Councils, orchard keepers and contractors cut rough grass on banks where a rider can overturn and a person behind a mower can slip. They need a small radio-controlled slope mower, steered by someone standing on safe ground. It shreds tall grass and leaves it lying, turns on the spot, and goes out on a light trailer with one or two people. It works in wet grass, dust and showers, far from a mains supply, and meets hidden stones and kerbs.

Nothing thrown by the cutter may leave freely toward people. The machine must hold itself on the bank when drive power is lost, and a stop button on it must shut down cutter and drive. The cutter must be able to stand still while the rest of the machine is running. Owners do their own cleaning, knife changes and repairs with ordinary tools.

It is a middle-priced product: cost matters, but not ahead of safety or repair.

| Need | Target or limit |
|---|---|
| Yearly volume | 400 |
| Width of cut | at least 450 mm |
| Height of cut | from 40 mm or lower to 90 mm or higher, set without tools |
| Slope, in any direction | 20° |
| Travel speed | at least 2 km/h |
| Length, at any height of cut | at most 1,350 mm |
| Width | at most 1,050 mm |
| Height, at any height of cut | at most 750 mm, to pass under low branches |
| Mass | at most 175 kg |
| Work away from the mains | 6 hours a day |
| Cutter at rest after it is disengaged | within 5 s |
| Radio distance | 50 m |

# The design

**What the bank asks for**

I start at the mass limit. At 175 kg on 20°, gravity pulls 175 × 9.81 × sin 20° = 587 N down the slope. With a tenth of the weight for rolling in grass, the wheels must push about 750 N. On four 280 mm tyres that is 26 N m a wheel. Turning on the spot costs at most what makes the tyres slip: at a friction of 0.6 that is 429 × 0.6 × 0.14 = 36 N m a wheel on the level.

I choose four geared wheel motors of 40 N m rated and 80 N m peak. At 50 rpm they give π × 0.28 × 50 × 60 / 1,000 = 2.6 km/h. Driving the two sides at different speeds steers the machine without a linkage. Each unit has a spring-applied brake, which closes when power goes.

Could batteries run everything? Six hours at an average of 3 kW is 18 kWh, or 120 kg of cells at 150 Wh/kg. That leaves 55 kg for the machine, so a petrol engine drives the cutter. The climb needs 750 N × 0.73 m/s = 550 W, near 780 W with losses, so a 1,000 W alternator feeds the drives. Four 12 V, 12 Ah batteries start the engine and cover peaks. The engine gives 6.2 kW; with the alternator at full load and 80% efficiency about 4.9 kW is left, roughly 10 kW per metre of cut. That is my working figure until it has been in heavy grass.

**Cutter and engine**

A flat rotary blade would throw stones out all round its rim and need a vertical shaft. A flail throws mostly into its hood, and its hinged knives give way to stones. Twenty pairs of knives hang on a 76 mm tube, spaced over 450 mm. Each pair spreads 51 mm, so they sweep 501 mm without gaps. The tips run at a radius of 114 mm and 4,000 rpm, which is 48 m/s. The blades and their bushes are of C45; its hardness isn't set yet, and must be proved on stones.

Setting the engine on the hood would shorten the machine. But the hood's roof is at 307 mm, while a deck behind it can lie at 195 mm. Those 112 mm would put the air intake at 758 mm or more at the highest cut, over the limit. The engine therefore stands behind the hood, on a low deck across two rails.

A jaw coupling and a cross shaft carry its power out to the right side plate. Two belts run from a 100 mm pulley to a 90 mm one. At 18 N m they pull 360 N; with 180 N on the slack run, the shaft sees at most 720 N. The belts run 38 mm outside the root of the 22 mm pulley seat, which bends at 720 × 38 / 1,045 = 26 MPa, its key seat not counted. Self-aligning bearings accept what welding does to the frame.

A centrifugal clutch would turn the cutter whenever the engine ran fast enough to charge. Instead a hand lever presses an idler on the belts through a cable and spring. When it is released, keepers lift the belts out of the drive pulley and the idler's return applies a shoe to the rotor pulley. An inductive sensor allows starting only with the lever released.

**Changing the height without moving the belts**

Lifting the rotor straight up by 72 mm would shorten its distance from the engine shaft from 353 to 329 mm, too much for a clutch idler to absorb. A head pivoting about the shaft would keep the distance but need a second frame. I fix the rotor in the main weldment and swing the front wheels instead. The whole machine then pitches about its rear axle.

Two arms of 40 mm square tube share a 32 mm cross tube in split acetal blocks. One M16 × 2 screw on the right sets them. Its 34 mm of travel takes 17 turns and moves the knife tips from 33 to 105 mm above ground. With 630 N on the front axle, the screw carries about 630 × 258 / 76 = 2.1 kN at the lowest cut. That takes some 3.5 N m at the handwheel, or 70 N at its rim. The thread climbs at 2.5°, less than its friction angle, so it locks itself at rest; whether vibration turns it is to be tested.

If the front wheels stop against a kerb, the rear pair can push at most 2 × 80 / 0.14 = 1,140 N, if its tyres don't slip first. At the highest cut this acts 270 mm below the pivot and tries to pull the screw out with 1,140 × 270 / 73 = 4.2 kN. The bronze nut is therefore brazed into its tube as well as seated on it. If the left arm takes it all, 308 N m twists the cross tube, whose 6 mm wall sees about 57 MPa. These sums leave out the blow of arriving at 0.73 m/s and the tube's tapped clip holes, which must be worked out. How the arms stand the sideways bending of such a knock is to be tested.

Front wheels ahead of the hood would flatten grass before it is cut. Beside the hood they set the width to 922 mm, with 13 mm between the right tyre and the belt case.

**Frame and making**

At 400 a year I want laser-cut sheet, press-brake folds, sawn tube and welding, with few dedicated tools. S235 is enough for most of it. The rear axle beam is a folded 4 mm channel, open downward over the motors. A rear wheel carries about 445 N, 180 mm outside the rail: 80 N m on about 1,900 mm³ is 42 MPa, or 125 MPa with a threefold shock, against a yield of 235 MPa. Up to 80 N m of drive torque also twists this open channel, and that has still to be added. Gussets tie rails, beam and box bearers together.

The belt case is the exception. It is drawn in two stages from 1.2 mm DC01, with 2° of draft and rounded edges. It gives one smooth cover without seams, but needs the dearest tooling on the machine. Rim halves are spun, eight to a machine, and trap solid tyres that can't puncture. Rubber curtain and skirt are die-cut. Shafts, hubs and pulleys are turned; pulley grooves and bores share one chucking, so that they run true.

Engine, gearmotors, alternator, coupling, bearings, belts and the electrics other than the control board are bought.

**Wiring, assembly and service**

The electrics sit in a rear box, with the aerial outside the steel. The stop button cuts the control supply: the contactor drops, the wheel brakes close and the ignition is earthed. Front motor and lamp cables share a sleeve along each rail, over the hood and under the cross tube, where the arms bend it least.

The frame, arms, rotor and box are welded and painted first. The complete rotor rises from below through slots in the side plates; bearings and skids then close them. Next come the clutch lever, alternator, cross shaft and engine, which slides into the coupling on shims. Flap, arms and height screw follow, then idler, brake, belts and case, then rear motors and wheels, and last the box. For service, six screws free the belt case once the right front wheel is off, and each knife pair hangs on one M10 bolt. Both edges of a blade are ground, so it can be turned round.

**Check against the brief**

- Volume: the processes are chosen for 400 a year, but the hours they take aren't worked out yet. Cost: not costed, which must be done before release.
- Cut: 501 mm wide and 33 to 105 mm high, set by handwheel. Both met.
- Slope: the torque for a straight climb is met, with 26 N m needed against 40. Turning on the bank puts more weight on the lower wheels, which can then need more than 40 N m and draw on the 80 N m peak; this is to be tested. Tipping sideways at 20° would need a centre of gravity above 392 / tan 20° = 1,077 mm, and tipping backward one above 320 / tan 20° = 879 mm; the whole machine is lower than that. Tyre grip and brake holding are to be tested at 20°, engine lubrication and the oil-bath air cleaner at 24°, since the machine's own tilt adds 4°.
- Speed: 2.6 km/h, met.
- Length: about 1,200 mm at the lowest cut, met. Width: 922 mm, met. Height: 646 mm at the highest cut, met.
- Mass: I carry 140 kg as the design figure, but a tally of the groups comes nearer 155 kg. Both are below 175 kg, but neither proves it; the first machine must be weighed with fuel and oil.
- Six hours: the alternator covers the climb on paper; to be tested, with refuelling.
- Cutter stop: estimated at about 3 s, to be tested. With the clutch let off, the cutter stands still while engine and drives run on. The brake works only when the lever is released. After the stop button the rotor runs down with the engine, and that time must be measured too.
- Radio distance: to be tested.
- Trailer: the machine has the torque for a 20° ramp; its clearance over the ramp's top edge and its lashing points have yet to be settled.
- Thrown objects and weather: to be tested. At the highest cut the machine's tilt lifts the skirt's hem. A skirt 22 mm shorter would end about 12 mm above the knife tips there, and stones could fly out forward. The skirt therefore hangs 31 mm below the tips at the middle setting, which leaves about 10 mm at the highest cut. It can't be much longer: at the middle setting its hem swings at a radius of 279.5 mm about a pivot 280 mm above the ground, and only just clears it when the flap is pushed in. Before release it must pass the thrown-object test at the highest cut, and its wear and its clearance from the knives when pushed in must be tested at the lowest, where it trails on the ground. The box has a large front opening and vents, which don't keep out a hose. If showers or dust reach the electrics in the test, these openings need baffles or filters.

I accept three other compromises. The front tyres stand 211 mm outside the cut on each side, so a strip remains along walls. The machine tilts by up to 4° from level as the height changes. And the single screw makes the left arm softer than the right, because its load twists the cross tube.

design.py (build123d, millimetres) builds the pieces and their assembly, and ends with product, the parts list, where each made piece names the folder of its shop programs. Its other words: bodies: what moves as one, the first standing still; joins: how the copies of a body hold; joints: a tree, each at 0 in the pose drawn; after: joints that move first; holds_by: the pair that keeps a setting, or hand, or load; stops: copies that meet at the end of a range; loops: pins that close a linkage; couples: gears, screws, belts and cables; rolls: how it runs on the floor; springs: their two ends; cables: drawn only; order: each copy with the way it comes from, and how far; show: about six seconds of the product at work; slack: loose by nature, but captive; along: threaded on before the wire is fixed; in_place: wound, tied or threaded where it sits; yearly: how many are made in a year; spec: the ratings, loads, sizes and flows of such a product; turn: leaves its place by turning; drives: what moves each axis. Part 1 of 5:

FILE: design.py
"""Radio-controlled four-wheel flail mower. x points to the machine's left, -y forward, z up."""
import math
from functools import cache

from build123d import *


SIDES = (-1, 1)  # right, left
TUBE, TUBE_WALL, TUBE_R = 40, 2, 4  # square tube of frame and arms
CLEAR = {3: 3.4, 4: 4.5, 5: 5.5, 6: 6.6, 8: 9, 10: 11}  # clearance holes

# Axes that lie along x, as (y, z)
TYRE_R, TYRE_W = 140, 94
REAR_AXLE, FRONT_AXLE = (424, TYRE_R), (-350, TYRE_R)
CRANK, ROTOR, PIVOT = (170, 328), (-150, 178), (-128, 359)
ALTERNATOR, IDLER_PIVOT = (305, 258), (8, 214)
LEVER_PIVOT, FLAP_PIVOT, TRUNNION = (359, 340), (-314, 280), (-66, 404)

# Frame
DECK_Z, FRAME_T = 195, 4
BEAM_X, BEAM_Y, BEAM_DEPTH = 314, (368, 488), 30
RAIL_X, RAIL_Z = 212, DECK_Z - FRAME_T - TUBE / 2
DECK_Y, BEARER_LENGTH = (75, 255), 168
ENGINE_FEET = [(x, y) for x in (-50, 70) for y in (-60, 60)]  # M10, about the crankshaft
SHIM_T = 1  # the slots and shims under the engine's feet bring it into line with the cross shaft
GUSSET_T, GUSSET_LAP, GUSSET_DEPTH = 3, 38, 52
HOOP_X, HOOP_Y, HOOP_TOP, HOOP_R, HOOP_WALL = 292, 426, 416, 105, 3
POST, POST_X = 30, -225
HOOP_TAB = (250, 322)
MOTOR_PLATE_T, ALTERNATOR_PLATE_T = 8, 8

# Hood
HOOD_IN, SIDE_T, HOOD_T = 254, 4, 2.5
HOOD_OUT = HOOD_IN + SIDE_T
HOOD_TOP, HOOD_REAR, SIDE_FOOT = 307, -18, 62
HOOD_LINE = [(-340, 289), (-322, HOOD_TOP), (-78, HOOD_TOP), (HOOD_REAR, 247), (HOOD_REAR, 110)]
RAIL_START, HOOD_RIB = HOOD_REAR + TUBE, (8, 30)
SHEAR_Y, SHEAR_W, SHEAR_T, SHEAR_BOLTS = -200, 20, 8, (-207, -69, 69, 207)
CURTAIN_Z, CURTAIN_T, CURTAIN_BOLTS = 122, 4, (-225, -75, 75, 225)
SKID_T, SKID_Z, SKID_BOLTS = 3, 72, (-80, 80)
FLAP_T, FLAP_IN, FLAP_SWING = 1.5, HOOD_OUT + 1, 35
FLAP_LINE = [(-34, 34), (-59, 21), (-98, -42), (-106, -90)]  # about its pivot
FLAP_STOP_R, FLAP_STOP_ANGLE = 32, -100
SKIRT_HALF, SKIRT_BOLT, SKIRT_DROP = HOOD_IN - 3, 16, 175  # its bolts above the flap's lip, its hem below them
FLAP_WIRE, FLAP_COIL_R, FLAP_COILS, FLAP_COIL_PITCH, FLAP_LEGS, FLAP_LEG_SLOPE, FLAP_PRELOAD = 3, 10, 6, 3.3, (51.8, 75), 15, 28
ARBOR_D, ARBOR_L, ARBOR_HEAD = 14, 30, (24, 8)

# Rotor
CUT, ROWS = 500, 5
DRUM_D, DRUM_WALL, DRUM_END = 76, 3, 250
PIN_R, LUG_T, LUG_GAP, KNIFE_BUSH = 58, 4, 7, (10.2, 14)
KNIFE_ROWS = (0, 2, 4, 1, 3, 2, 0, 3, 1, 4, 3, 1, 4, 2, 0, 4, 1, 3, 0, 2)  # from right to left; each row is balanced about the middle
STATIONS = len(KNIFE_ROWS)
BLADE_T, BLADE_W, BLADE_SHANK, BLADE_WING, BLADE_ANGLE, BLADE_R = 3, 26, 32, 32, 45, 6
BLADE_SPREAD, BLADE_RIVET, BEVEL_LAND, BEVEL_ANGLE = 50, 18.5, 0.5, 30
STUB_START, STUB_D, DISC_X, DISC_T = 229, 28, 234, 8

# Self-aligning bearings 2205 and their housings
BORE, BEARING_D, BEARING_W, SHOULDER_D = 25, 52, 18, 32
HOUSING_D, HOUSING_L, HOUSING_PILOT, PILOT_L, HOUSING_PCD, COVER_T = 94, 18, 58, 12, 76, 3
SEAT_T, SEAT_BORE, SEAT_SLOT, COVER_BORE = 10, HOUSING_PILOT + 1, SHOULDER_D + 2, 42
BEARING_SEAT, FLOAT, CAP_T = BORE + 0.007, 2, 8  # k5; the left bearing's play each way
CAP_RECESS = (BEARING_D + 0.5, 2 * FLOAT)
BEARING_END = HOOD_OUT + HOUSING_L
BEARING_X, STAND_X = BEARING_END - BEARING_W, 222

# Belts of A section (ISO 4183 grooves)
GROOVE_TOP, GROOVE_DEPTH, GROOVE_ANGLE, GROOVE_PITCH = 12.7, 11.5, 34, 15
BELT_BACK, CUTTER_BELT_T, ALTERNATOR_BELT_T = 0.5, 7, 8.5
DRIVE_PULLEY_D, ROTOR_PULLEY_D, PULLEY_L, PULLEY_W, PULLEY_HUB_D, PULLEY_BORE = 100, 90, 55, 34, 33, 22
PULLEY_POCKET, PULLEY_RIM, BRAKE_DRUM_W = 14, 17, 11
PULLEY_END = BEARING_END + PULLEY_L
BELT_X, PULLEY_SEAT_END = PULLEY_END - PULLEY_W / 2, PULLEY_END - PULLEY_POCKET
KEEPER_D, KEEPER_GAP, KEEPER_AHEAD, SLACK_KEEPER_AHEAD = 6, 3, 90, 26  # a belt passes between each keeper and the pulley's rim
CRANK_PULLEY_X, CRANK_PULLEY_D, CRANK_PULLEY_W, PTO_SHOULDER_D = 100, 86, 20, 30
COUPLING_D, COUPLING_HUB, COUPLING_GAP, JAWS, JAW_ANGLE = 55, 30, 18, 3, 36
COUPLING_X, ALTERNATOR_BELT_X = CRANK_PULLEY_X + CRANK_PULLEY_W, CRANK_PULLEY_X + CRANK_PULLEY_W / 2
PTO_END = COUPLING_X + COUPLING_HUB
SHAFT_START = PTO_END + COUPLING_GAP
PULLEY_KEY, CRANK_KEY, COUPLING_KEY, WHEEL_KEY = (6, 6, 32), (8, 7, 45), (8, 7, 25), (6, 6, 32)  # DIN 6885: width, height, length
PULLEY_KEY_X, CRANK_KEY_X, COUPLING_KEY_X, KEY_PLAY = 296, 125, 184, 0.04
ALTERNATOR_PULLEY_D, ALTERNATOR_PCD, ALTERNATOR_X = 66, 64, RAIL_X + TUBE / 2
WASHER_T, LOCK_T = 4, 2.5

# Belt case and shaft guard
CASE_T, CASE_DEPTH, CASE_DRAFT, CASE_FLANGE, CASE_EDGE, CASE_ROOT = 1.2, 92, 2, 18, 8, 5
CASE_CIRCLES = [(*CRANK, 60), (*ROTOR, 76), (62, 264, 66)]
CASE_SCREWS = ((0, 45), (1, 115), (1, 205), (1, -60), (2, -65), (0, -45))  # circle, angle
CASE_BOSSES, BOSS_H = [(*CRANK, 27), (*ROTOR, 33), (78, 268, 41)], 3.5
CASE_BEAD, BEAD_W = [(35, 201), (-115, 246)], 14
CASE_WINDOWS = [[(112, 333), (42, 300), (28, 274), (-12, 287)], [(34, 248), (-22, 273), (-42, 258)], [(33, 229), (-58, 256), (-82, 250), (26, 216)]]
LOUVRES, LOUVRE_PITCH, LOUVRE_COUNT, LOUVRE_L, LOUVRE_W, LOUVRE_Z = (32, 246), 28, 5, 38, 5, 36
GUARD_R, GUARD_T, GUARD_LEG, GUARD_ARC, GUARD_END, GUARD_SCREW_R, GUARD_SCREWS = 58, 1.5, 14, 140, 96, 52, (60, 165)
GUARD_FLANGE_T, GUARD_REAR_LEG = 6, 123
BELT_GUARD_X, BELT_GUARD_T, BELT_GUARD_FOOT, BELT_GUARD_BOLTS = -98, 2.5, 24, (236, 392)
BELT_GUARD_PEAK, BELT_GUARD_KNEE = (220, 356), (346, 279)
BELT_COVER_X, BELT_COVER_R, BELT_COVER_BOLTS = -126.5, 49, (140, 236)

# Clutch
IDLER_ARM, IDLER_ANGLE, IDLER_DROP, IDLER_D, IDLER_ARM_T = 84, 42, 16, 64, 6  # the roller is the largest that swings inside the belt case
ROLLER_W, ROLLER_RIM, STUD_D = 32, 4, 16
IDLER_SHAFT_D, IDLER_FLATS, BUSH_X, BUSH_L, BUSH_D = 14, 11, 246, 26, 26
IDLER_ARM_X, IDLER_SHAFT_L, IDLER_JOURNAL_D = BUSH_X + BUSH_L + 0.5, 51, IDLER_SHAFT_D - 0.05
CABLE_X, CABLE_ARM, SPRING_ARM, CABLE_LEVER_T, CABLE_LEVER_R, CABLE_SPRING_L = 243, 40, 52, 5, 8, 76
CABLE_STRETCH, RETURN_STRETCH = 10, 34  # of the two springs, with the clutch engaged
CABLE_TAB_Z, SPRING_TAB_Z, TAB_T = 343, 155, 4
LEVER_X, LEVER_LEAN, LEVER_D, LEVER_L, LEVER_EYE, LEVER_THREAD = -214, 6, 12, 207, 62, 26
LEVER_PULL, LEVER_TILT, LEVER_THROW, NOTCH_SLOPE = 1.5, 9, 30, 22  # back off its catch, sideways out of the notch, then forward
LEVER_BOSS_D, LEVER_BOSS_L = 26, 8
BALL_BORE, BALL_D, BALL_W, RACE_D, RACE_W = 10, 16, 9, 19, 6  # spherical plain bearing GE 10, ISO 12240-1
GATE_T, GATE_X, GATE_FRONT, GATE_ADJUSTER = 4, (-254, -178), 300, (-216, 388)  # the cable draws the lever into its notch
ADJUSTER_OUT, EYE_HOLE = 6, 7
SENSOR, SENSOR_D, SENSOR_L, SENSOR_X = (339, 385), 12, 45, -198  # its face is 2 from the released lever
SENSOR_PLUG, SENSOR_PLUG_Z = (24, 16, 36), 303

# Rotor brake
BRAKE_X, BRAKE_T, BRAKE_PIVOT_R, BRAKE_PIVOT_ANGLE = 287, 8, 58, -50
BRAKE_SHOULDER_D, BRAKE_RELIEF = 10, 0.6  # the stud's face is set back round the screw's shoulder, for the lever's end play
FORK_NECK_D, FORK_PLAY = 12, 1  # the groove in the idler's stud that guides the lever's fork
LINING_T, LINING_START, LINING_ARC, SHOE_W = 3, -103, 40, 12

# Wheel arms
ARM_X, ARM_TAIL, ARM_SLOPE, ARM_STRAIGHT, ARM_R, ARM_BEND, ARM_FOOT, ARM_WALL = 308, 26, 12, 120, 110, 58, 62, 2.5
ARM_IN, ARM_OUT = ARM_X - TUBE / 2, ARM_X + TUBE / 2
CROSS_D, CROSS_WALL = 32, 6
NOSE_Z, NOSE_Y = 250, -497
BUMPER_D, BUMPER_WALL, BUMPER_Y, BUMPER_HALF, BUMPER_R, BUMPER_BEND, BUMPER_END, BUMPER_TILT = 25, 2, -485, 331, 50, 45, 68, 28
BLOCK_X, BLOCK_W, BLOCK_L, BLOCK_H, BLOCK_BOLT, BLOCK_COVER_T, PEDESTAL_L = 160, 30, 78, 36, 28, 5, 80
BLOCK_BORE, BLOCK_HOLE = CROSS_D + 0.3, 8.4
PEDESTAL_H = PIVOT[1] - BLOCK_H - HOOD_TOP
TUBE_COLLAR = (46, 5)
SCREW_TILT, SCREW_SPAN, SCREW_D, SCREW_PITCH, JOURNAL_D = 32, 165, 16, 2, 12
JACK_IN, JACK_OUT = 14, 20
TRUNNION_W, TRUNNION_L, LIFT_LEVER_T, THRUST_H, COLLAR_D = 30, 41, 5, 9, 22
ANCHOR_HOLE, ANCHOR_GAP, ANCHOR_T, ANCHOR_SCREW_L = 10.2, 26, 6, 40
SCREW_TOP, SCREW_PIN, COLLAR_H, NUT_D, NUT_BORE, NUT_TAIL, NUT_THREAD = 40, 27, 6, 25, 19, 14, 26
NUT_FLANGE, NUT_SEAT, BRAZE_GAP = 4, 21, 0.1
COLLAR = -TRUNNION_W / 2 - THRUST_H
NUT_TOP = COLLAR - COLLAR_H - JACK_IN
SCREW_TIP = NUT_TOP - NUT_THREAD - JACK_OUT
SLEEVE_D, SLEEVE_WALL, LAMP_ANGLE = 16, 3.5, 20

# Front guard
RIM_D, RIM_WALL, RIM_X, RIM_H, RIM_R = 20, 1.5, 262, 186, 45
GUARD_FOOT, GUARD_LEAN, SHEET_T, FOOT_T = (-246, 343), 9.5, 1.2, 4
HOLE_D, HOLE_PITCH, HOLE_ROWS = 7, 20, ((26, 25), (47, 24), (137, 24), (159, 23))  # height, count
LAMP_Z, LAMP_FOOT, BRACKET_T, TIES_X, CONDUIT_D = 38, 20, 2, (-133, -84), 16
FOOT_X = RIM_X + RIM_D / 2

# Wheels: lengths along the axle from the face that the gear motor is screwed to
MOTOR_D, MOTOR_BRAKE_L, MOTOR_STATOR_L, GEAR_IN, GEAR_OUT, WHEEL_SHAFT_D = 90, 26, 40, 12, 53, 20  # the gear stands inside the wheel's dish
MOTOR_L = MOTOR_BRAKE_L + MOTOR_STATOR_L + GEAR_IN
MOTOR_FLANGE, MOTOR_FLANGE_T, MOTOR_SQUARE, MOTOR_PAD_T = 106, 8, 80, 8
MOTOR_BOLTS = [(x * MOTOR_SQUARE / 2, y * MOTOR_SQUARE / 2) for x, y in ((-1, -1), (1, -1), (1, 1), (-1, 1))]
MOTOR_CORNER, MOTOR_SOCKET_Z, FRONT_SOCKET = (MOTOR_FLANGE - MOTOR_SQUARE) / 2, MOTOR_BRAKE_L / 2 - MOTOR_L, 60
HUB_START, HUB_L, HUB_D, HUB_FLANGE, HUB_FLANGE_T, WHEEL_PCD, WHEEL_KEY_Z = 55, 40, 40, 72, 10, 66, 75
WHEEL_MID, DISH_T, DISH_R, DISH_PCD, TYRE_LUGS = 70, 2, 4, 108, 10
DISH_LINE = [(HUB_D / 2 + 0.15, DISH_T), (68, DISH_T), (73, 26), (84, 31)]  # inside of a rim half: radius, depth

# Rear box
BOX_AT, BOX_T, BOX_X, BOX_DEPTH, BOX_H, BOX_TOP, BOX_SLOPE, BOX_BEND = (450, DECK_Z), 1.2, 291, 225, 272, 132, 48, 1.5
BOX_OUT, CLINCH_HOLE = BOX_X + BOX_T, 8.7
BOX_REAR_H = round(BOX_H - (BOX_DEPTH - BOX_TOP) * math.tan(math.radians(BOX_SLOPE))) - 3
BOX_WINDOW, LID_DROP, LID_GAP = ((-237, 150), (27, 232)), 40, 3
BOX_BOLTS = [(s * RAIL_X, y) for s in SIDES for y in (70, 170)]
GROMMETS = [(s * x, y) for x, y in ((256, 120), (168, 150)) for s in SIDES]
DRAINS, DRAIN_D = [(s * 270, y) for s in SIDES for y in (14, 208)], 6
FAN, FAN_HOLES, FAN_T, SOCKET, SOCKET_SCREW = (121, 96), 105, 25, (121, 198), 16
LATCH_Y, LATCH_RIVETS, KEEPER_RIVETS = 75, (182, 196), (247, 258)
PANEL_L, PANEL_BOLT, PANEL_T, PANEL_FLANGE, PANEL_LAP = 140, (80, 14), 1.5, 20, 14
LID_LIP, SEAL_AT, SEAL_W, SEAL_T, SEAL_SQUEEZED = 20, 13, 10, 3, 2  # down the panel's slope
PANEL_ROW, PANEL_ITEMS = 75, {"meter": -150, "key": -60, "stop": 52, "aerial": 200}
BATTERY, BATTERY_AT, MAT_T, MAT_SQUEEZED, STRAP_T = (151, 95, 98), (-19, 78), 7, 5, 1.5
STRAP_BOLT, BATTERY_POLE, POLE_D, POLE_H, BOOT_H = BATTERY[0] + 13, (55, 22), 10, 5, 14
GEAR_PLATE, GEAR_Z = (560, 146, 6), 82
GEAR_SCREWS = [(x, y) for x in (-265, 265) for y in (-58, 58)]
DRIVER_X, DRIVER_EAR, CONTACTOR, CONTACTOR_EAR, FUSE, FUSE_EAR, RECEIVER = 175, 65, (56, -18), 30, (-42, -50), 42, (56, 48)
FUSE_BLOCK, FUSE_BLOCK_EAR, MINUS_BAR, MINUS_BAR_EAR = (56, -58), 36, (-150, -59), 52
BOARD, BOARD_AT, BOARD_LIFT = (100, 70, 1.6), (-42, 25), 6
BOARD_PLUGS = {"supply": (-31, 28), "receiver": (-11, 28), "right driver": (10, 28), "left driver": (28, 28),
               "contactor": (-32, -28), "right lamp": (-18, -28), "left lamp": (-6, -28), "fan": (8, -28), "engine": (27, -28), "clutch": (41, 14)}
BOARD_HOLES = [(x, y) for x in (-45, 45) for y in (-30, 30)]

# Looms to the front motors and lamps
LOOM_D, CLIP_T, CLIP_W, CLIP_ARM, CLIP_THREAD = 13, 1, 12, 13, 4  # M4
RAIL_CLIPS, GUSSET_CLIP, HOOD_CLIP_X, HOOD_CLIP_DOWN, TUBE_CLIP_X = (100, 200, 300), 428, 200, 41, 257
PLUG_D, PLUG_L, PLUG_THREAD, LAMP_PLUG_D, LAMP_PLUG_L = 16, 28, 8, 8, 18  # keyed, with screw collars M16 and M8


def sin(angle):
    return math.sin(math.radians(angle))


def cos(angle):
    return math.cos(math.radians(angle))


def tan(angle):
    return math.tan(math.radians(angle))


def polar(r, angle, centre=(0, 0)):
    return centre[0] + r * cos(angle), centre[1] + r * sin(angle)


def ring(pcd, count, first=45, centre=(0, 0)):
    return [polar(pcd / 2, first + 360 * k / count, centre) for k in range(count)]


def about(point, origin):
    return point[0] - origin[0], point[1] - origin[1]


def rounded(points, radius=0):
    """A polygon with round corners; a third number in a point is that corner's own radius."""
    corners, ends = [Vector(*p[:2]) for p in points], []
    for k, p in enumerate(corners):
        r = points[k][2] if len(points[k]) > 2 else radius
        a, b = (corners[k - 1] - p).normalized(), (corners[(k + 1) % len(corners)] - p).normalized()
        half = a.get_angle(b) / 2
        ends.append((p + a * (r / tan(half)), p + (a + b).normalized() * (r / sin(half) - r), p + b * (r / tan(half))) if r else (p,))
    edges = [Edge.make_three_point_arc(*e) for e in ends if len(e) == 3]
    edges += [Edge.make_line(ends[k - 1][-1], e[0]) for k, e in enumerate(ends) if (ends[k - 1][-1] - e[0]).length > 1e-6]
    return Face(Wire(edges))


def folded(line, t, r):
    """The section of folded sheet: its thickness lies to the right of the line, r is the inside radius."""
    points = [Vector(*p) for p in line]
    ways = [(b - a).normalized() for a, b in zip(points, points[1:])]
    near, far = [], []
    for k, p in enumerate(points):
        a, b = ways[max(k - 1, 0)], ways[min(k, len(ways) - 1)]
        q, turn = p + Vector(a.Y + b.Y, -a.X - b.X) * (t / (1 + a.dot(b))), a.cross(b).Z
        radii = (0, 0) if abs(turn) < 1e-9 else (r, r + t) if turn > 0 else (r + t, r)
        near.append((p.X, p.Y, radii[0]))
        far.append((q.X, q.Y, radii[1]))
    return rounded(near + far[::-1])


def wrapped(circles, grow=0):
    """The outline that a string makes round circles (x, y, r) taken anticlockwise; it passes behind one with a negative r."""
    circles = [(x, y, r + grow) for x, y, r in circles]
    pairs = list(zip(circles, circles[1:] + circles[:1]))
    normals = [math.degrees(math.atan2(b[1] - a[1], b[0] - a[0]) - math.acos((a[2] - b[2]) / math.dist(a[:2], b[:2]))) for a, b in pairs]
    edges = []
    for k, (a, b) in enumerate(pairs):
        sweep = (normals[k] - normals[k - 1]) % 360 - 360 * (a[2] < 0)
        edges.append(Edge.make_three_point_arc(*(polar(a[2], normals[k - 1] + sweep * f, a) for f in (0, 0.5, 1))))
        edges.append(Edge.make_line(polar(a[2], normals[k], a), polar(b[2], normals[k], b)))
    return Face(Wire(edges))


def arc_slot(centre, r, start, sweep, width):
    """A slot with round ends along an arc."""
    a, m, b, h = start, start + sweep / 2, start + sweep, width / 2
    points = [[polar(r + h, v, centre) for v in (a, m, b)], [polar(r + h, b, centre), polar(h, b + 90, polar(r, b, centre)), polar(r - h, b, centre)],
              [polar(r - h, v, centre) for v in (b, m, a)], [polar(r - h, a, centre), polar(h, a - 90, polar(r, a, centre)), polar(r + h, a, centre)]]
    return Face(Wire([Edge.make_three_point_arc(*p) for p in points]))


def pierce(d, points):
    """Round holes in the open sketch."""
    with Locations(*points):
        Circle(d / 2, mode=Mode.SUBTRACT)


def block(x, y, z, mode=Mode.ADD):
    """A box between limits, in the open part."""
    with Locations((sum(x) / 2, sum(y) / 2, sum(z) / 2)):
        Box(abs(x[1] - x[0]), abs(y[1] - y[0]), abs(z[1] - z[0]), mode=mode)


def peg(d, start, end, mode=Mode.ADD):
    """A cylinder between two points, in the open part."""
    way = Vector(end) - Vector(start)
    add(Solid.make_cylinder(d / 2, way.length, Plane(origin=start, z_dir=way)), mode=mode)


def drill(d, start, end):
    peg(d, start, end, Mode.SUBTRACT)


def lathe(profile, mode=Mode.ADD):
    """Revolves a profile of (diameter, z) about z, in the open part."""
    revolve(Plane.XZ * rounded([(p[0] / 2, *p[1:]) for p in profile]), Axis.Z, mode=mode)


def flange(a, b, t, height):
    """Folds the edge from a to b of a plate (z from 0 to t, on the left of that edge) up, or down if height is negative, in the open part."""
    way = Vector(*b) - Vector(*a)
    plane = Plane((*a, 0), x_dir=(way.Y, -way.X, 0), z_dir=-way)
    line = [(-t, t), (t, t), (t, height)] if height > 0 else [(t, t + height), (t, 0), (-t, 0)]
    extrude(plane * folded(line, t, t), way.length, dir=way.normalized())


def square_tube(size, wall, r):
    with BuildSketch() as section:
        RectangleRounded(size, size, r)
        RectangleRounded(size - 2 * wall, size - 2 * wall, r - wall, mode=Mode.SUBTRACT)
    return section.sketch


def round_tube(d, wall):
    with BuildSketch() as section:
        Circle(d / 2)
        Circle(d / 2 - wall, mode=Mode.SUBTRACT)
    return section.sketch


@cache
def make_ring(bore, outside, width):
    with BuildPart() as part:
        extrude(round_tube(outside, (outside - bore) / 2), width)
    return part.part


def across(x, at=(0, 0), way=1, turn=0):
    """A place on an axis along x: the piece's z points along way * x, its x along y."""
    return Plane((x, *at), x_dir=(0, 1, 0), z_dir=(way, 0, 0)).location * Rot(0, 0, turn)


def outward(side, x, at=(0, 0), turn=0):
    return across(side * x, at, side, turn)


def upright(side, x, t, at=(0, 0), turn=0):
    """The place of a plate that stands from x to x + t on that side."""
    return across(x if side > 0 else -x - t, at, 1, turn)


FLIP = Rot(180, 0, 0)
IDLER, IDLER_OFF = (polar(IDLER_ARM, IDLER_ANGLE - drop, IDLER_PIVOT) for drop in (0, IDLER_DROP))
BRAKE_PIVOT = polar(BRAKE_PIVOT_R, BRAKE_PIVOT_ANGLE, ROTOR)
BRAKE_OFF, BRAKE_ON = (math.degrees(math.atan2(*about(p, BRAKE_PIVOT)[::-1])) for p in (IDLER, IDLER_OFF))
TOP_RUN = math.degrees(math.atan2(*about(CRANK, ROTOR)[::-1]) + math.asin((DRIVE_PULLEY_D - ROTOR_PULLEY_D) / 2 / math.dist(CRANK, ROTOR)))
SLACK_RUN = math.degrees(math.atan2(*about(CRANK, IDLER)[::-1]) - math.asin(((DRIVE_PULLEY_D + IDLER_D) / 2 + BELT_BACK) / math.dist(CRANK, IDLER)))
KEEPER_R = DRIVE_PULLEY_D / 2 + BELT_BACK + KEEPER_GAP + KEEPER_D / 2
KEEPERS = [polar(-KEEPER_AHEAD, TOP_RUN, polar(KEEPER_R, TOP_RUN + 90, CRANK)), polar(-SLACK_KEEPER_AHEAD, SLACK_RUN, polar(KEEPER_R, SLACK_RUN - 90, CRANK))]
ANCHOR = polar(-SCREW_SPAN, 90 + SCREW_TILT, TRUNNION)
ARM_KNEE = polar(-ARM_STRAIGHT, ARM_SLOPE, PIVOT)
ARM_CENTRE = polar(-ARM_R, 90 + ARM_SLOPE, ARM_KNEE)
ARM_STEEP = ARM_SLOPE + ARM_BEND
FOOT_BOLTS = [polar(-100, ARM_SLOPE, PIVOT), polar(ARM_R, 132, ARM_CENTRE)]
LAMP_BOSS = polar(ARM_R + (TUBE + SLEEVE_D) / 2, 90 + LAMP_ANGLE, ARM_CENTRE)
NOSE_ROOT = polar(ARM_R + TUBE / 2, 90 + ARM_STEEP, ARM_CENTRE)
NOSE_L = NOSE_ROOT[0] - (NOSE_ROOT[1] - NOSE_Z) / tan(ARM_STEEP) - NOSE_Y
FLAP_STOP = polar(FLAP_STOP_R, FLAP_STOP_ANGLE, FLAP_PIVOT)
CASE_HOLES = [polar(CASE_CIRCLES[k][2] + CASE_FLANGE - 7, angle, CASE_CIRCLES[k]) for k, angle in CASE_SCREWS]
GUARD_HOLES = [polar(GUARD_SCREW_R, angle) for angle in GUARD_SCREWS]
BELT_GUARD_HOLES = [(BELT_GUARD_X + BELT_GUARD_FOOT - 9, y) for y in BELT_GUARD_BOLTS]
BELT_COVER_HOLES = [(BELT_COVER_X + BELT_GUARD_T - BELT_GUARD_FOOT + 9, y) for y in BELT_COVER_BOLTS]
SPRING_HOLE, CABLE_HOLE = (polar(r, IDLER_DROP, IDLER_PIVOT) for r in (SPRING_ARM, CABLE_ARM))
SKIRT_LEAN = math.degrees(math.atan2(*about(FLAP_LINE[2], FLAP_LINE[3])))
SKIRT = Pos(0, *FLAP_LINE[3]) * Rot(90 - SKIRT_LEAN, 0, 0) * Pos(0, SKIRT_BOLT, 0)  # on the flap's outer face, about its pivot
HOOD_CLIP = polar(HOOD_CLIP_DOWN, -45, HOOD_LINE[2])
RETURN_SPRING_L = round(SPRING_HOLE[1] - SPRING_TAB_Z - TAB_T - 12)
FAN_BOLTS = ring(FAN_HOLES * math.sqrt(2), 4, centre=FAN)
PANEL_SCREW = polar(-PANEL_BOLT[1], 90 - BOX_SLOPE, polar(PANEL_BOLT[0], -BOX_SLOPE, (BOX_TOP, BOX_H + BOX_T)))
SHANK = Plane((-BLADE_SHANK * cos(BLADE_ANGLE), 0, BLADE_T - BLADE_SHANK * sin(BLADE_ANGLE)), x_dir=(cos(BLADE_ANGLE), 0, sin(BLADE_ANGLE)), z_dir=(-sin(BLADE_ANGLE), 0, cos(BLADE_ANGLE)))


# ---- Frame

def make_axle_beam():
    with BuildPart() as beam:
        with BuildSketch(Plane.YZ):
            width = BEAM_Y[1] - BEAM_Y[0]
            add(folded([(0, -BEAM_DEPTH), (0, 0), (width, 0), (width, -BEAM_DEPTH)], FRAME_T, FRAME_T))
        extrude(amount=BEAM_X, both=True)
        x, y = about(BELT_GUARD_HOLES[1], (0, BEAM_Y[0]))
        drill(CLEAR[6], (x, y, 0), (x, y, -FRAME_T))
    return beam.part


def make_rail():
    with BuildPart() as rail:
        extrude(square_tube(TUBE, TUBE_WALL, TUBE_R), BEAM_Y[0] - RAIL_START)
        for y in RAIL_CLIPS:
            drill(CLIP_THREAD, (0, 0, y - RAIL_START), (TUBE, 0, y - RAIL_START))
    return rail.part


def make_gusset():
    """Lies on the sides of rail and box bearer, and passes under the axle beam's lips. Its x and y are the machine's y and z."""
    with BuildPart() as gusset:
        with BuildSketch():
            front, rear = BEAM_Y[0] - GUSSET_LAP, BEAM_Y[1] + GUSSET_LAP
            top, low, foot, web = RAIL_Z + 14, RAIL_Z - 12, DECK_Z - GUSSET_DEPTH, DECK_Z - FRAME_T
            add(rounded([(front, low), (BEAM_Y[0] - 10, foot, 20), (BEAM_Y[1] + 10, foot, 20), (rear, low), (rear, top), (front, top)], 3))
            add(rounded([(BEAM_Y[0] + FRAME_T, top - 1), (BEAM_Y[1] - FRAME_T, top - 1), (BEAM_Y[1] - 3 * FRAME_T, web), (BEAM_Y[0] + 3 * FRAME_T, web)]))
            with Locations(*[(y, DECK_Z - BEAM_DEPTH) for y in (BEAM_Y[0] + FRAME_T / 2, BEAM_Y[1] - FRAME_T / 2)]):
                Rectangle(FRAME_T + 0.6, BEAM_DEPTH, align=(Align.CENTER, Align.MIN), mode=Mode.SUBTRACT)
            pierce(CLIP_THREAD, [(GUSSET_CLIP, RAIL_Z)])
        extrude(amount=GUSSET_T)
    return gusset.part


def make_bearing_stand():
    """Carries the cross shaft's inner bearing."""
    with BuildPart() as stand:
        with BuildSketch():
            foot = RAIL_Z + TUBE / 2 - CRANK[1]
            add(wrapped([(0, 0, HOUSING_D / 2), (-32, foot + 3, 3), (32, foot + 3, 3)]))
            add(rounded([(-25, -50), (-20, foot + 16), (20, foot + 16), (25, -50)], 8), mode=Mode.SUBTRACT)
            pierce(SEAT_BORE, [(0, 0)])
            pierce(8, ring(HOUSING_PCD, 4))  # M8
        extrude(amount=SEAT_T)
    return stand.part


def make_cross_member():
    """Carries the rails' load to the hood's side plates."""
    with BuildPart() as member:
        extrude(square_tube(TUBE, TUBE_WALL, TUBE_R), HOOD_IN, both=True)
    return member.part


BEARER_HOLES = [BOX_AT[0] + y - BEAM_Y[1] for _, y in BOX_BOLTS[:2]]


def make_box_bearer():
    with BuildPart() as bearer:
        extrude(square_tube(TUBE, TUBE_WALL, TUBE_R), BEARER_LENGTH)
        for z in BEARER_HOLES:
            drill(SLEEVE_D + 0.2, (0, -TUBE, z), (0, TUBE, z))
    return bearer.part


def make_engine_deck():
    with BuildPart() as deck:
        front, rear = DECK_Y[0] - CRANK[0], DECK_Y[1] - CRANK[0]
        with BuildSketch(Plane.YZ):
            add(folded([(front, -BEAM_DEPTH), (front, 0), (rear, 0), (rear, -BEAM_DEPTH)], FRAME_T, FRAME_T))
        extrude(amount=RAIL_X - TUBE / 2 - 2, both=True)
        block((-RAIL_X, RAIL_X), (front + 3 * FRAME_T, rear - 3 * FRAME_T), (-FRAME_T, 0))
        with BuildSketch():
            with Locations(*ENGINE_FEET):
                SlotOverall(17, CLEAR[10], rotation=90)
            with Locations((10, 0), (135, 0)):
                SlotOverall(100, 60, rotation=90)
            with Locations(*[about(p, (0, CRANK[0])) for p in [BELT_GUARD_HOLES[0], *BELT_COVER_HOLES]]):
                Circle(CLEAR[6] / 2)
        extrude(amount=-FRAME_T, mode=Mode.SUBTRACT)
    return deck.part


def make_hoop():
    with BuildPart() as hoop:
        height = HOOP_TOP - TUBE / 2 - DECK_Z
        with BuildLine(Plane.XZ):
            FilletPolyline((-HOOP_X, 0), (-HOOP_X, height), (HOOP_X, height), (HOOP_X, 0), radius=HOOP_R)
        sweep(Pos(-HOOP_X, 0, 0) * square_tube(TUBE, HOOP_WALL, TUBE_R + 1))
    return hoop.part


def make_post():
    with BuildPart() as post:
        extrude(square_tube(POST, TUBE_WALL, TUBE_R), HOOP_TOP - GATE_T - DECK_Z)
    return post.part


def make_hoop_tab():
    with BuildPart() as tab:
        with BuildSketch():
            add(wrapped([(0, 0, 11), (-36, 8, 3), (-36, -14, 3)]))
            pierce(CLEAR[6], [(0, 0)])
        extrude(amount=BOX_AT[0] - HOOP_Y - TUBE / 2)
    return tab.part


def motor_holes(d):
    pierce(MOTOR_D + 0.4, [(0, 0)])
    pierce(d, MOTOR_BOLTS)


def make_rear_motor_plate():
    with BuildPart() as plate:
        with BuildSketch():
            front, rear, top = BEAM_Y[0] - REAR_AXLE[0], BEAM_Y[1] - REAR_AXLE[0], DECK_Z - REAR_AXLE[1]
            add(rounded([(front, top, 3), (front, -MOTOR_FLANGE / 2), (rear, -MOTOR_FLANGE / 2), (rear, top, 3)], MOTOR_CORNER))
            motor_holes(8)  # M8
        extrude(amount=MOTOR_PLATE_T)
    return plate.part


def make_alternator_plate():
    with BuildPart() as plate:
        with BuildSketch():
            foot = RAIL_Z - 10 - ALTERNATOR[1]
            add(wrapped([(0, 0, 50), (-54, foot, 6), (6, foot, 6)]))
            with Locations(*ring(ALTERNATOR_PCD, 3, 90)):
                SlotOverall(21, CLEAR[8], mode=Mode.SUBTRACT)  # belt tension
        extrude(amount=ALTERNATOR_PLATE_T)
    return plate.part


def make_anchor_lug():
    with BuildPart() as lug:
        with BuildSketch():
            foot = RAIL_Z + TUBE / 2 - ANCHOR[1]
            add(wrapped([(0, 0, 13), (4, foot + 3, 3), (48, foot + 3, 3)]))
            pierce(10.3, [(0, 0)])
        extrude(amount=ANCHOR_T)
    return lug.part


def make_cable_tab():
    with BuildPart() as tab:
        with BuildSketch():
            root = CABLE_X - HOOD_IN
            add(rounded([(root, -12), (10, -12, 6), (10, 12, 6), (root, 12)]))
            pierce(6, [(0, 0)])  # M6
        extrude(amount=TAB_T)
    return tab.part


def make_pedestal():
    with BuildPart() as pedestal:
        block((-BLOCK_W / 2, BLOCK_W / 2), (-PEDESTAL_L / 2, PEDESTAL_L / 2), (0, PEDESTAL_H))
        for y in (-BLOCK_BOLT, BLOCK_BOLT):
            drill(8, (0, y, 0), (0, y, PEDESTAL_H))  # M8
    return pedestal.part


def make_hood_rib():
    """Stands across the hood, and carries the pedestals' load to the side plates."""
    with BuildPart() as rib:
        block((-HOOD_IN, HOOD_IN), (-HOOD_RIB[0] / 2, HOOD_RIB[0] / 2), (0, HOOD_RIB[1]))
    return rib.part


# ---- Hood

def make_hood():
    with BuildPart() as hood:
        with BuildSketch(Plane.YZ):
            add(folded([about(p, ROTOR) for p in HOOD_LINE], HOOD_T, 3))
        extrude(amount=HOOD_IN, both=True)
        top, rear = HOOD_TOP - ROTOR[1], HOOD_REAR - ROTOR[0]
        for x in SHEAR_BOLTS:
            drill(CLEAR[6], (x, SHEAR_Y - ROTOR[0], top - 5), (x, SHEAR_Y - ROTOR[0], top))
        for x in CURTAIN_BOLTS:
            drill(CLEAR[6], (x, rear - 5, CURTAIN_Z - ROTOR[1]), (x, rear, CURTAIN_Z - ROTOR[1]))
        for s in SIDES:
            drill(CLIP_THREAD, (s * HOOD_CLIP_X, *about(HOOD_CLIP, ROTOR)), (s * HOOD_CLIP_X, *polar(-5, 45, about(HOOD_CLIP, ROTOR))))
    return hood.part


def side_outline():
    ear = [(RAIL_START + 4, 203), (RAIL_START + 4, 147), (HOOD_REAR, 103)]  # for the cross member
    return rounded([about(p, ROTOR) for p in [(-342, 225), (-342, 287), *HOOD_LINE[1:3], *ear, (HOOD_REAR, SIDE_FOOT), (-262, SIDE_FOOT)]], 5)


SIDE_THREADS = [about(FLAP_PIVOT, ROTOR), about(FLAP_STOP, ROTOR)]


def rotor_slot():
    """The bore for a bearing housing, with the slot through which the rotor goes in."""
    pierce(SEAT_BORE, [(0, 0)])
    Rectangle(SEAT_SLOT, ROTOR[1], align=(Align.CENTER, Align.MAX), mode=Mode.SUBTRACT)


def make_bearing_seat():
    with BuildPart() as seat:
        with BuildSketch():
            Circle(HOUSING_D / 2)
            rotor_slot()
            pierce(8, ring(HOUSING_PCD, 4))  # M8
        extrude(amount=SEAT_T)
    return seat.part


def side_holes():
    rotor_slot()
    pierce(6, SIDE_THREADS)  # M6
    pierce(CLEAR[6], [(y, SKID_Z - ROTOR[1]) for y in SKID_BOLTS])


def make_left_side_plate():
    with BuildPart() as plate:
        with BuildSketch():
            add(side_outline())
            side_holes()
        extrude(amount=SIDE_T)
    return plate.part


def case_outline(grow=0):
    return wrapped([(*about(c, ROTOR), c[2]) for c in CASE_CIRCLES], grow)


def make_right_side_plate():
    """Runs on to the rear as the back plate of the belt case."""
    with BuildPart() as plate:
        with BuildSketch():
            crank = about(CRANK, ROTOR)
            add(side_outline())
            add(case_outline(CASE_FLANGE))
            side_holes()
            pierce(SEAT_BORE, [crank])
            pierce(4, [about(p, ROTOR) for p in CASE_HOLES])  # M4
            pierce(CLEAR[5], [polar(GUARD_SCREW_R, angle, crank) for angle in GUARD_SCREWS])
            pierce(BUSH_D + 0.2, [about(IDLER_PIVOT, ROTOR)])
            pierce(STUD_D + 0.2, [about(BRAKE_PIVOT, ROTOR)])
            pierce(KEEPER_D + 0.2, [about(p, ROTOR) for p in KEEPERS])
        extrude(amount=SIDE_T)
    return plate.part


def make_shear_bar():
    with BuildPart() as bar:
        with BuildSketch():
            Rectangle(CUT, SHEAR_W)
            pierce(6, [(x, 0) for x in SHEAR_BOLTS])  # M6
        extrude(amount=-SHEAR_T)
    return bar.part


def make_skid():
    with BuildPart() as skid:
        with BuildSketch(Plane.YZ):
            add(folded([(10, 0), (-20, 0), (-20, 26)], SKID_T, 3))
        extrude(amount=SKID_BOLTS[1] - 8, both=True)
        with BuildSketch():
            RectangleRounded(2 * SKID_BOLTS[1] + 20, 20, 6)
        extrude(amount=SKID_T)
        for x in SKID_BOLTS:
            drill(CLEAR[6], (x, 0, 0), (x, 0, SKID_T))
    return skid.part


def make_slot_filler():
    """Welded to the skid, it shuts the side plate's slot under the rotor's bearing."""
    with BuildPart() as filler:
        with BuildSketch():
            with Locations((0, SIDE_FOOT - SKID_Z)):
                RectangleRounded(SEAT_SLOT - 1, ROTOR[1] - SEAT_BORE / 2 - SIDE_FOOT - 0.5, 3, align=(Align.CENTER, Align.MIN))
        extrude(amount=SIDE_T)
    return filler.part


CURTAIN_OUTLINE = [(-HOOD_IN, -68, 4), (HOOD_IN, -68, 4), (HOOD_IN, 12, 4), (-HOOD_IN, 12, 4)]
SKIRT_OUTLINE = [(-SKIRT_HALF, -SKIRT_DROP, 4), (SKIRT_HALF, -SKIRT_DROP, 4), (SKIRT_HALF, 12, 4), (-SKIRT_HALF, 12, 4)]


def make_curtain(outline=CURTAIN_OUTLINE):
    with BuildPart() as curtain:
        with BuildSketch():
            add(rounded(outline))
            pierce(CLEAR[6], [(x, 0) for x in CURTAIN_BOLTS])
        extrude(amount=CURTAIN_T)
    return curtain.part


def make_skirt():
    """Hangs from the flap to below the knives' tips, and stops what they throw forward."""
    return make_curtain(SKIRT_OUTLINE)


def make_curtain_strip():
    with BuildPart() as bar:
        with BuildSketch():
            RectangleRounded(CUT - 10, 20, 4)
            pierce(CLEAR[6], [(x, 0) for x in CURTAIN_BOLTS])
        extrude(amount=STRAP_T)
    return bar.part


def make_flap():
    with BuildPart() as flap:
        with BuildSketch(Plane.YZ):
            add(folded(FLAP_LINE[::-1], FLAP_T, 3))
        extrude(amount=FLAP_IN, both=True)
        for x in CURTAIN_BOLTS:
            drill(CLEAR[6], *((SKIRT * Pos(x, 0, z)).position for z in (1, -FLAP_T - 1)))
    return flap.part


def make_flap_cheek():
    with BuildPart() as cheek:
        with BuildSketch():
            add(rounded([*FLAP_LINE, (-60, -90, 8), (30, -42, 10), (12, 8, 10)], 3))
            pierce(8.3, [(0, 0)])
            add(arc_slot((0, 0), FLAP_STOP_R, FLAP_STOP_ANGLE - FLAP_SWING + 0.25, FLAP_SWING - 0.5, 8.3), mode=Mode.SUBTRACT)
        extrude(amount=FLAP_T)
    return cheek.part


def flap_spring_path():
    coil = Edge.make_helix(FLAP_COIL_PITCH, FLAP_COILS * FLAP_COIL_PITCH, FLAP_COIL_R)
    return [Edge.make_line(coil @ 0 - (0, FLAP_LEGS[0]), coil @ 0), coil, Edge.make_line(coil @ 1, coil @ 1 + (0, FLAP_LEGS[1]))]


def make_flap_spring():
    """One leg bears under the hood, the other holds the flap out on its stop; 8 N at the lip starts to swing it in."""
    with BuildPart() as spring:
        path = Wire(flap_spring_path())
        add(Solid.sweep(Face(Wire.make_circle(FLAP_WIRE / 2, Plane(path @ 0, z_dir=path % 0))), path))
    return spring.part


ARBOR_END = ARBOR_L + ARBOR_HEAD[1]
ARBOR_PROFILE = [(ARBOR_D - 1, 0), (ARBOR_D, 0.5), (ARBOR_D, ARBOR_L), (ARBOR_HEAD[0], ARBOR_L), (ARBOR_HEAD[0], ARBOR_END)]


def make_spring_arbor():
    """The lock nut of the flap's pivot screw; a pin in its head holds it for tightening."""
    with BuildPart() as arbor:
        lathe([(6, 0), *ARBOR_PROFILE, (0, ARBOR_END), (0, 15), (5, 13.5), (5, 9), (6, 9)])  # M6
        drill(4, (-ARBOR_HEAD[0], 0, ARBOR_END - ARBOR_HEAD[1] / 2), (ARBOR_HEAD[0], 0, ARBOR_END - ARBOR_HEAD[1] / 2))
    return arbor.part


# ---- Rotor

def make_rotor_tube():
    with BuildPart() as tube:
        extrude(round_tube(DRUM_D, DRUM_WALL), DRUM_END, both=True)
    return tube.part


def make_rotor_disc():
    with BuildPart() as disc:
        with BuildSketch():
            Circle(DRUM_D / 2 - DRUM_WALL - 0.15)
            pierce(STUB_D + 0.2, [(0, 0)])
            pierce(6, [(24.5, 0)])  # vent
        extrude(amount=DISC_T)
    return disc.part


STUB_SPIGOT = [(0, STUB_START), (STUB_D - 2, STUB_START), (STUB_D, STUB_START + 1), (STUB_D, DISC_X + DISC_T), (SHOULDER_D, DISC_X + DISC_T)]


def pulley_end():
    """Shoulder, k5 bearing seat and pulley seat of a driven shaft, as (diameter, distance from the machine's middle)."""
    seat, end = PULLEY_BORE - 0.03, PULLEY_SEAT_END - 1
    return [(SHOULDER_D, BEARING_X), (BEARING_SEAT, BEARING_X), (BEARING_SEAT, BEARING_END - 1), (BORE - 1, BEARING_END - 0.5), (seat, BEARING_END - 0.5), (seat, end - 1), (seat - 2, end), (0, end)]


def shifted(profile, z):
    return [(p[0], p[1] - z) for p in profile]


def key_floor(d, key):
    return d / 2 - key[1] / 2 - 0.5


def key_seat(d, key, z):
    extrude(Plane.YZ.offset(key_floor(d, key)) * Pos(0, z) * slot(key[2], key[0]), d / 2, mode=Mode.SUBTRACT)


def slot(length, width):
    return wrapped([(0, (width - length) / 2, width / 2), (0, (length - width) / 2, width / 2)])


def keyway_top(d, key):
    return key_floor(d, key) + key[1] + 0.3


def keyway(d, key, z):
    block((0, keyway_top(d, key)), (-(key[0] + KEY_PLAY) / 2, (key[0] + KEY_PLAY) / 2), z, Mode.SUBTRACT)


def end_thread(z, d=8):
    """A tapped hole 20 deep in a shaft's end at z, in its drilled hole."""
    lathe([(0, z), (d, z), (d, z - 20), (d - 1.2, z - 20), (d - 1.2, z - 25), (0, z - 27)], Mode.SUBTRACT)


def drive_stub_profile():
    return shifted(STUB_SPIGOT + pulley_end(), STUB_START)


def make_drive_stub():
    with BuildPart() as stub:
        lathe(drive_stub_profile())
        key_seat(PULLEY_BORE, PULLEY_KEY, PULLEY_KEY_X - STUB_START)
        end_thread(PULLEY_SEAT_END - 1 - STUB_START)
    return stub.part


def idle_stub_profile():
    """Its shoulder stands further out, so that this bearing's outer ring floats in its housing."""
    shoulder, end = BEARING_X + FLOAT, BEARING_END + FLOAT - 0.5
    return shifted(STUB_SPIGOT + [(SHOULDER_D, shoulder), (BEARING_SEAT, shoulder), (BEARING_SEAT, end - 1), (BORE - 2, end), (0, end)], STUB_START)


def make_idle_stub():
    with BuildPart() as stub:
        lathe(idle_stub_profile())
    return stub.part


def make_lug():
    with BuildPart() as lug:
        with BuildSketch():
            add(wrapped([(0, 0, 12), (-30, 0, 18)]))
            pierce(DRUM_D, [(-PIN_R, 0)])
            pierce(10.3, [(0, 0)])
        extrude(amount=LUG_T)
    return lug.part


def make_knife_bush():
    """The bolt clamps it between the lugs, and the knife swings on it."""
    return make_ring(*KNIFE_BUSH, LUG_GAP)


def make_blade(bevelled=True):
    """Half of a Y knife: the wing lies flat, and both its edges are ground, so that it can be turned round."""
    with BuildPart() as blade:
        with BuildSketch(Plane.XZ):
            heel = BLADE_SHANK + BLADE_W / 2
            add(folded([polar(-heel, BLADE_ANGLE, (0, BLADE_T)), (0, BLADE_T), (BLADE_WING + 1, BLADE_T)], BLADE_T, BLADE_R))
        extrude(amount=BLADE_W / 2, both=True)
        with BuildSketch(SHANK):
            Rectangle(BLADE_W, BLADE_W + 2, align=(Align.MAX, Align.CENTER))
            pierce(BLADE_W, [(0, 0)])
            Circle(KNIFE_BUSH[1] / 2 + 0.2)
            with Locations((BLADE_RIVET, 0)):
                Circle(2.6)
        extrude(amount=-BLADE_T, mode=Mode.SUBTRACT)
        if bevelled:
            with BuildSketch(Plane.YZ):
                for s in SIDES:
                    add(rounded([(s * (BLADE_W / 2 + 1), BEVEL_LAND - tan(BEVEL_ANGLE)), (s * (BLADE_W / 2 + 1), BEVEL_LAND + 6 * tan(BEVEL_ANGLE)), (s * (BLADE_W / 2 - 6), BEVEL_LAND + 6 * tan(BEVEL_ANGLE))]))
            extrude(amount=2 * BLADE_WING, both=True, mode=Mode.SUBTRACT)
    return blade.part


HOUSING_OUTSIDE = [(HOUSING_PILOT - 2, -PILOT_L), (HOUSING_PILOT, 1 - PILOT_L), (HOUSING_PILOT, SEAT_T), (HOUSING_D, SEAT_T), (HOUSING_D, HOUSING_L - 0.5), (HOUSING_D - 1, HOUSING_L)]
HOUSING_INSIDE = [(BEARING_D + 1, HOUSING_L), (BEARING_D, HOUSING_L - 0.5), (BEARING_D, HOUSING_L - BEARING_W), (46, HOUSING_L - BEARING_W), (46, -3), (SHOULDER_D + 1, -3), (SHOULDER_D + 1, -PILOT_L)]


def make_bearing_housing():
    """Its pilot reaches into the rotor's tube, so that grass can't wrap the shaft."""
    with BuildPart() as housing:
        lathe(HOUSING_OUTSIDE + HOUSING_INSIDE)
        for x, y in ring(HOUSING_PCD, 4):
            drill(CLEAR[8], (x, y, SEAT_T), (x, y, HOUSING_L))
    return housing.part


def make_bearing_cover(t=COVER_T, recess=(COVER_BORE, COVER_T)):
    """Clamps the outer ring only."""
    with BuildPart() as cover:
        with BuildSketch():
            Circle(HOUSING_D / 2)
            pierce(CLEAR[8], ring(HOUSING_PCD, 4))
        extrude(amount=t)
        if recess:
            drill(recess[0], (0, 0, 0), (0, 0, recess[1]))
    return cover.part


def make_bearing_cap():
    return make_bearing_cover(CAP_T, CAP_RECESS)


# ---- Cutter drive

GROOVE_FLOOR = GROOVE_TOP - 2 * GROOVE_DEPTH * tan(GROOVE_ANGLE / 2)
PULLEY_GROOVES = [PULLEY_L - PULLEY_W / 2 + s * GROOVE_PITCH / 2 for s in SIDES]

def groove(d, z):
    return [(d, z - GROOVE_TOP / 2), (d - 2 * GROOVE_DEPTH, z - GROOVE_FLOOR / 2), (d - 2 * GROOVE_DEPTH, z + GROOVE_FLOOR / 2), (d, z + GROOVE_TOP / 2)]


def make_pulley(d, width):
    """For two separate belts; the shaft's end bolt lies in a pocket."""
    with BuildPart() as pulley:
        hub, floor, pocket = PULLEY_L - width, PULLEY_L - PULLEY_POCKET, d - 2 * PULLEY_RIM
        lathe([(PULLEY_BORE + 1, 0), (PULLEY_HUB_D, 0), (PULLEY_HUB_D, hub), (d, hub), *groove(d, PULLEY_GROOVES[0]), *groove(d, PULLEY_GROOVES[1]),
               (d, PULLEY_L - 0.5), (d - 1, PULLEY_L), (pocket, PULLEY_L), (pocket, floor), (PULLEY_BORE, floor), (PULLEY_BORE, 0.5)])
        keyway(PULLEY_BORE, PULLEY_KEY, (0, floor))
    return pulley.part


def make_drive_pulley():
    return make_pulley(DRIVE_PULLEY_D, PULLEY_W)


def make_rotor_pulley():
    """Its rim runs on inboard as the brake's drum."""
    return make_pulley(ROTOR_PULLEY_D, PULLEY_W + BRAKE_DRUM_W)


def make_crank_pulley():
    """Drives the alternator; it is shut in between the crankshaft's shoulder and the coupling."""
    with BuildPart() as pulley:
        d, w = CRANK_PULLEY_D, CRANK_PULLEY_W
        lathe([(BORE + 1, 0), (d - 1, 0), (d, 0.5), *groove(d, w / 2), (d, w), (BORE, w), (BORE, 0.5)])
        keyway(BORE, CRANK_KEY, (0, w))
    return pulley.part


def sector(inner, outer, middle, angle):
    a, b = middle - angle / 2, middle + angle / 2
    arcs = [Edge.make_three_point_arc(*(polar(r, v) for v in (a, middle, b))) for r in (inner, outer)]
    return Face(Wire(arcs + [Edge.make_line(polar(inner, v), polar(outer, v)) for v in (a, b)]))


def make_coupling():
    """One hub of the bought jaw coupling between crankshaft and cross shaft."""
    with BuildPart() as hub:
        lathe([(BORE + 1, 0), (COUPLING_D - 2, 0), (COUPLING_D, 1), (COUPLING_D, COUPLING_HUB), (BORE, COUPLING_HUB), (BORE, 0.5)])
        with BuildSketch(Plane.XY.offset(COUPLING_HUB)):
            add([sector(17, COUPLING_D / 2 - 0.5, (360 * k + 90) / JAWS, JAW_ANGLE) for k in range(JAWS)])
        extrude(amount=COUPLING_GAP - 2)
        keyway(BORE, COUPLING_KEY, (0, COUPLING_HUB))
        drill(8, (0, 0, COUPLING_HUB / 2), (COUPLING_D, 0, COUPLING_HUB / 2))  # M8
    return hub.part


def make_coupling_spider():
    with BuildPart() as spider:
        with BuildSketch():
            Circle(16.5)
            add([sector(15, COUPLING_D / 2 - 0.5, 180 * k / JAWS, 180 / JAWS - JAW_ANGLE) for k in range(2 * JAWS)])
            pierce(BORE + 1, [(0, 0)])
        extrude(amount=COUPLING_GAP / 2 - 2, both=True)
    return spider.part


def cross_shaft_profile():
    seat, bearing = BORE - 0.03, STAND_X - BEARING_W
    return shifted([(0, SHAFT_START), (seat - 2, SHAFT_START), (seat, SHAFT_START + 1), (seat, bearing - 1), (BEARING_SEAT, bearing), (BEARING_SEAT, STAND_X), (SHOULDER_D, STAND_X), *pulley_end()], SHAFT_START)


def make_cross_shaft():
    with BuildPart() as shaft:
        lathe(cross_shaft_profile())
        key_seat(BORE, COUPLING_KEY, COUPLING_KEY_X - SHAFT_START)
        key_seat(PULLEY_BORE, PULLEY_KEY, PULLEY_KEY_X - SHAFT_START)
        end_thread(PULLEY_SEAT_END - 1 - SHAFT_START)
    return shaft.part


def make_end_washer():
    with BuildPart() as washer:
        with BuildSketch():
            Circle(17)
            pierce(CLEAR[8], [(0, 0)])
        extrude(amount=WASHER_T)
    return washer.part


# ---- Belt case and shaft guard

CASE_TOP_ANGLE = math.degrees(math.atan2(CRANK[1] - ROTOR[1], CRANK[0] - ROTOR[0]) - math.asin((CASE_CIRCLES[1][2] - CASE_CIRCLES[0][2]) / math.dist(CRANK, ROTOR)))


@cache
def case_form(inset):
    """The drawn shape on a wide base, seen from outside (inset 0) or inside. Its x runs forward along the top wall, z outward."""
    with BuildPart() as form:
        floor, top = CASE_T - inset, CASE_DEPTH - inset
        with BuildSketch(Plane.XY.offset(floor)):
            add(wrapped([(*on_case(c), c[2]) for c in CASE_CIRCLES[::-1]], inset * (tan(CASE_DRAFT) - 1 / cos(CASE_DRAFT))))
        extrude(amount=top - floor, taper=CASE_DRAFT)
        fillet(form.edges().group_by(Axis.Z)[-1], CASE_EDGE - inset)
        block((-520, 150), (-150, 150), (-20, floor))
        fillet(form.faces().filter_by(Plane.XY).sort_by(Axis.Z)[1].inner_wires()[0].edges(), CASE_ROOT + inset)
        for *centre, r in CASE_BOSSES:
            with Locations((*on_case(centre), top)):
                foot = r - inset * tan(20)
                Cone(foot, foot - BOSS_H / tan(40), BOSS_H, align=(Align.CENTER, Align.CENTER, Align.MIN))
        with BuildSketch(Plane.XY.offset(top)):
            add(wrapped([(*on_case(p), BEAD_W / 2 - inset * tan(20)) for p in CASE_BEAD]))
        extrude(amount=BOSS_H, taper=50)
    return form.part


def on_case(point):
    """Where a point (y, z) of the machine lies on the case, whose origin is on the rotor's axis."""
    y, z = about(point, ROTOR)
    return -(y * cos(CASE_TOP_ANGLE) + z * sin(CASE_TOP_ANGLE)), z * cos(CASE_TOP_ANGLE) - y * sin(CASE_TOP_ANGLE)


def case_rim(grow=CASE_FLANGE):
    return wrapped([(*on_case(c), c[2]) for c in CASE_CIRCLES[::-1]], grow)


def case_vents():
    """The windows and the arcs round both pulleys' bosses."""
    arcs = [arc_slot(on_case(c), c[2] + 9, start, 125, 5) for c in CASE_BOSSES[:2] for start in (-35, 145)]
    return arcs + [rounded([on_case(p) for p in window], 1.5) for window in CASE_WINDOWS]


LOUVRE_PLACES = [on_case(CRANK)[0] + first + k * LOUVRE_PITCH for first in LOUVRES for k in range(LOUVRE_COUNT)]


def make_belt_case():
    with BuildPart() as case:
        add(case_form(0))
        add(case_form(CASE_T), mode=Mode.SUBTRACT)
        with BuildSketch(Plane.XY.offset(-1)):
            add(case_rim())
            pierce(CLEAR[4], [on_case(p) for p in CASE_HOLES])
        extrude(amount=CASE_DEPTH + 10, mode=Mode.INTERSECT)
        with BuildSketch(Plane.XY.offset(CASE_DEPTH - 4)):
            add(case_vents())
        extrude(amount=10, mode=Mode.SUBTRACT)
        with BuildSketch(Plane.XZ.offset(-CASE_CIRCLES[1][2] - 5)):
            with Locations(*[(x, LOUVRE_Z) for x in LOUVRE_PLACES]):
                SlotOverall(LOUVRE_L, LOUVRE_W, rotation=90)
        extrude(amount=15, mode=Mode.SUBTRACT)
    return case.part


def make_shaft_guard():
    """Its rear leg comes down to the deck, but for the notch through which the alternator's belt leaves."""
    with BuildPart() as guard:
        inner, start = GUARD_R - GUARD_T, HOOD_IN - GUARD_FLANGE_T
        with BuildSketch():
            with BuildLine():
                for r in (GUARD_R, inner):
                    CenterArc((0, 0), r, 0, 180)
                for s, leg in zip(SIDES, (GUARD_LEG, GUARD_REAR_LEG)):
                    Polyline((s * GUARD_R, 0), (s * GUARD_R, -leg), (s * inner, -leg), (s * inner, 0))
            make_face()
        extrude(amount=start - GUARD_END)
        with BuildSketch(Plane.XY.offset(start + BELT_COVER_X - 2.5)):
            add(rounded([(0, 0), (0, -GUARD_REAR_LEG), (2 * GUARD_R, -GUARD_REAR_LEG), polar(2 * GUARD_R, 180 - GUARD_ARC)]))
        extrude(amount=start, mode=Mode.SUBTRACT)
    return guard.part


def make_guard_flange():
    with BuildPart() as plate:
        with BuildSketch():
            add(arc_slot((0, 0), GUARD_SCREW_R, 180 - GUARD_ARC, GUARD_ARC + 8, 17))
            pierce(5, GUARD_HOLES)  # M5
        extrude(amount=GUARD_FLANGE_T)
    return plate.part
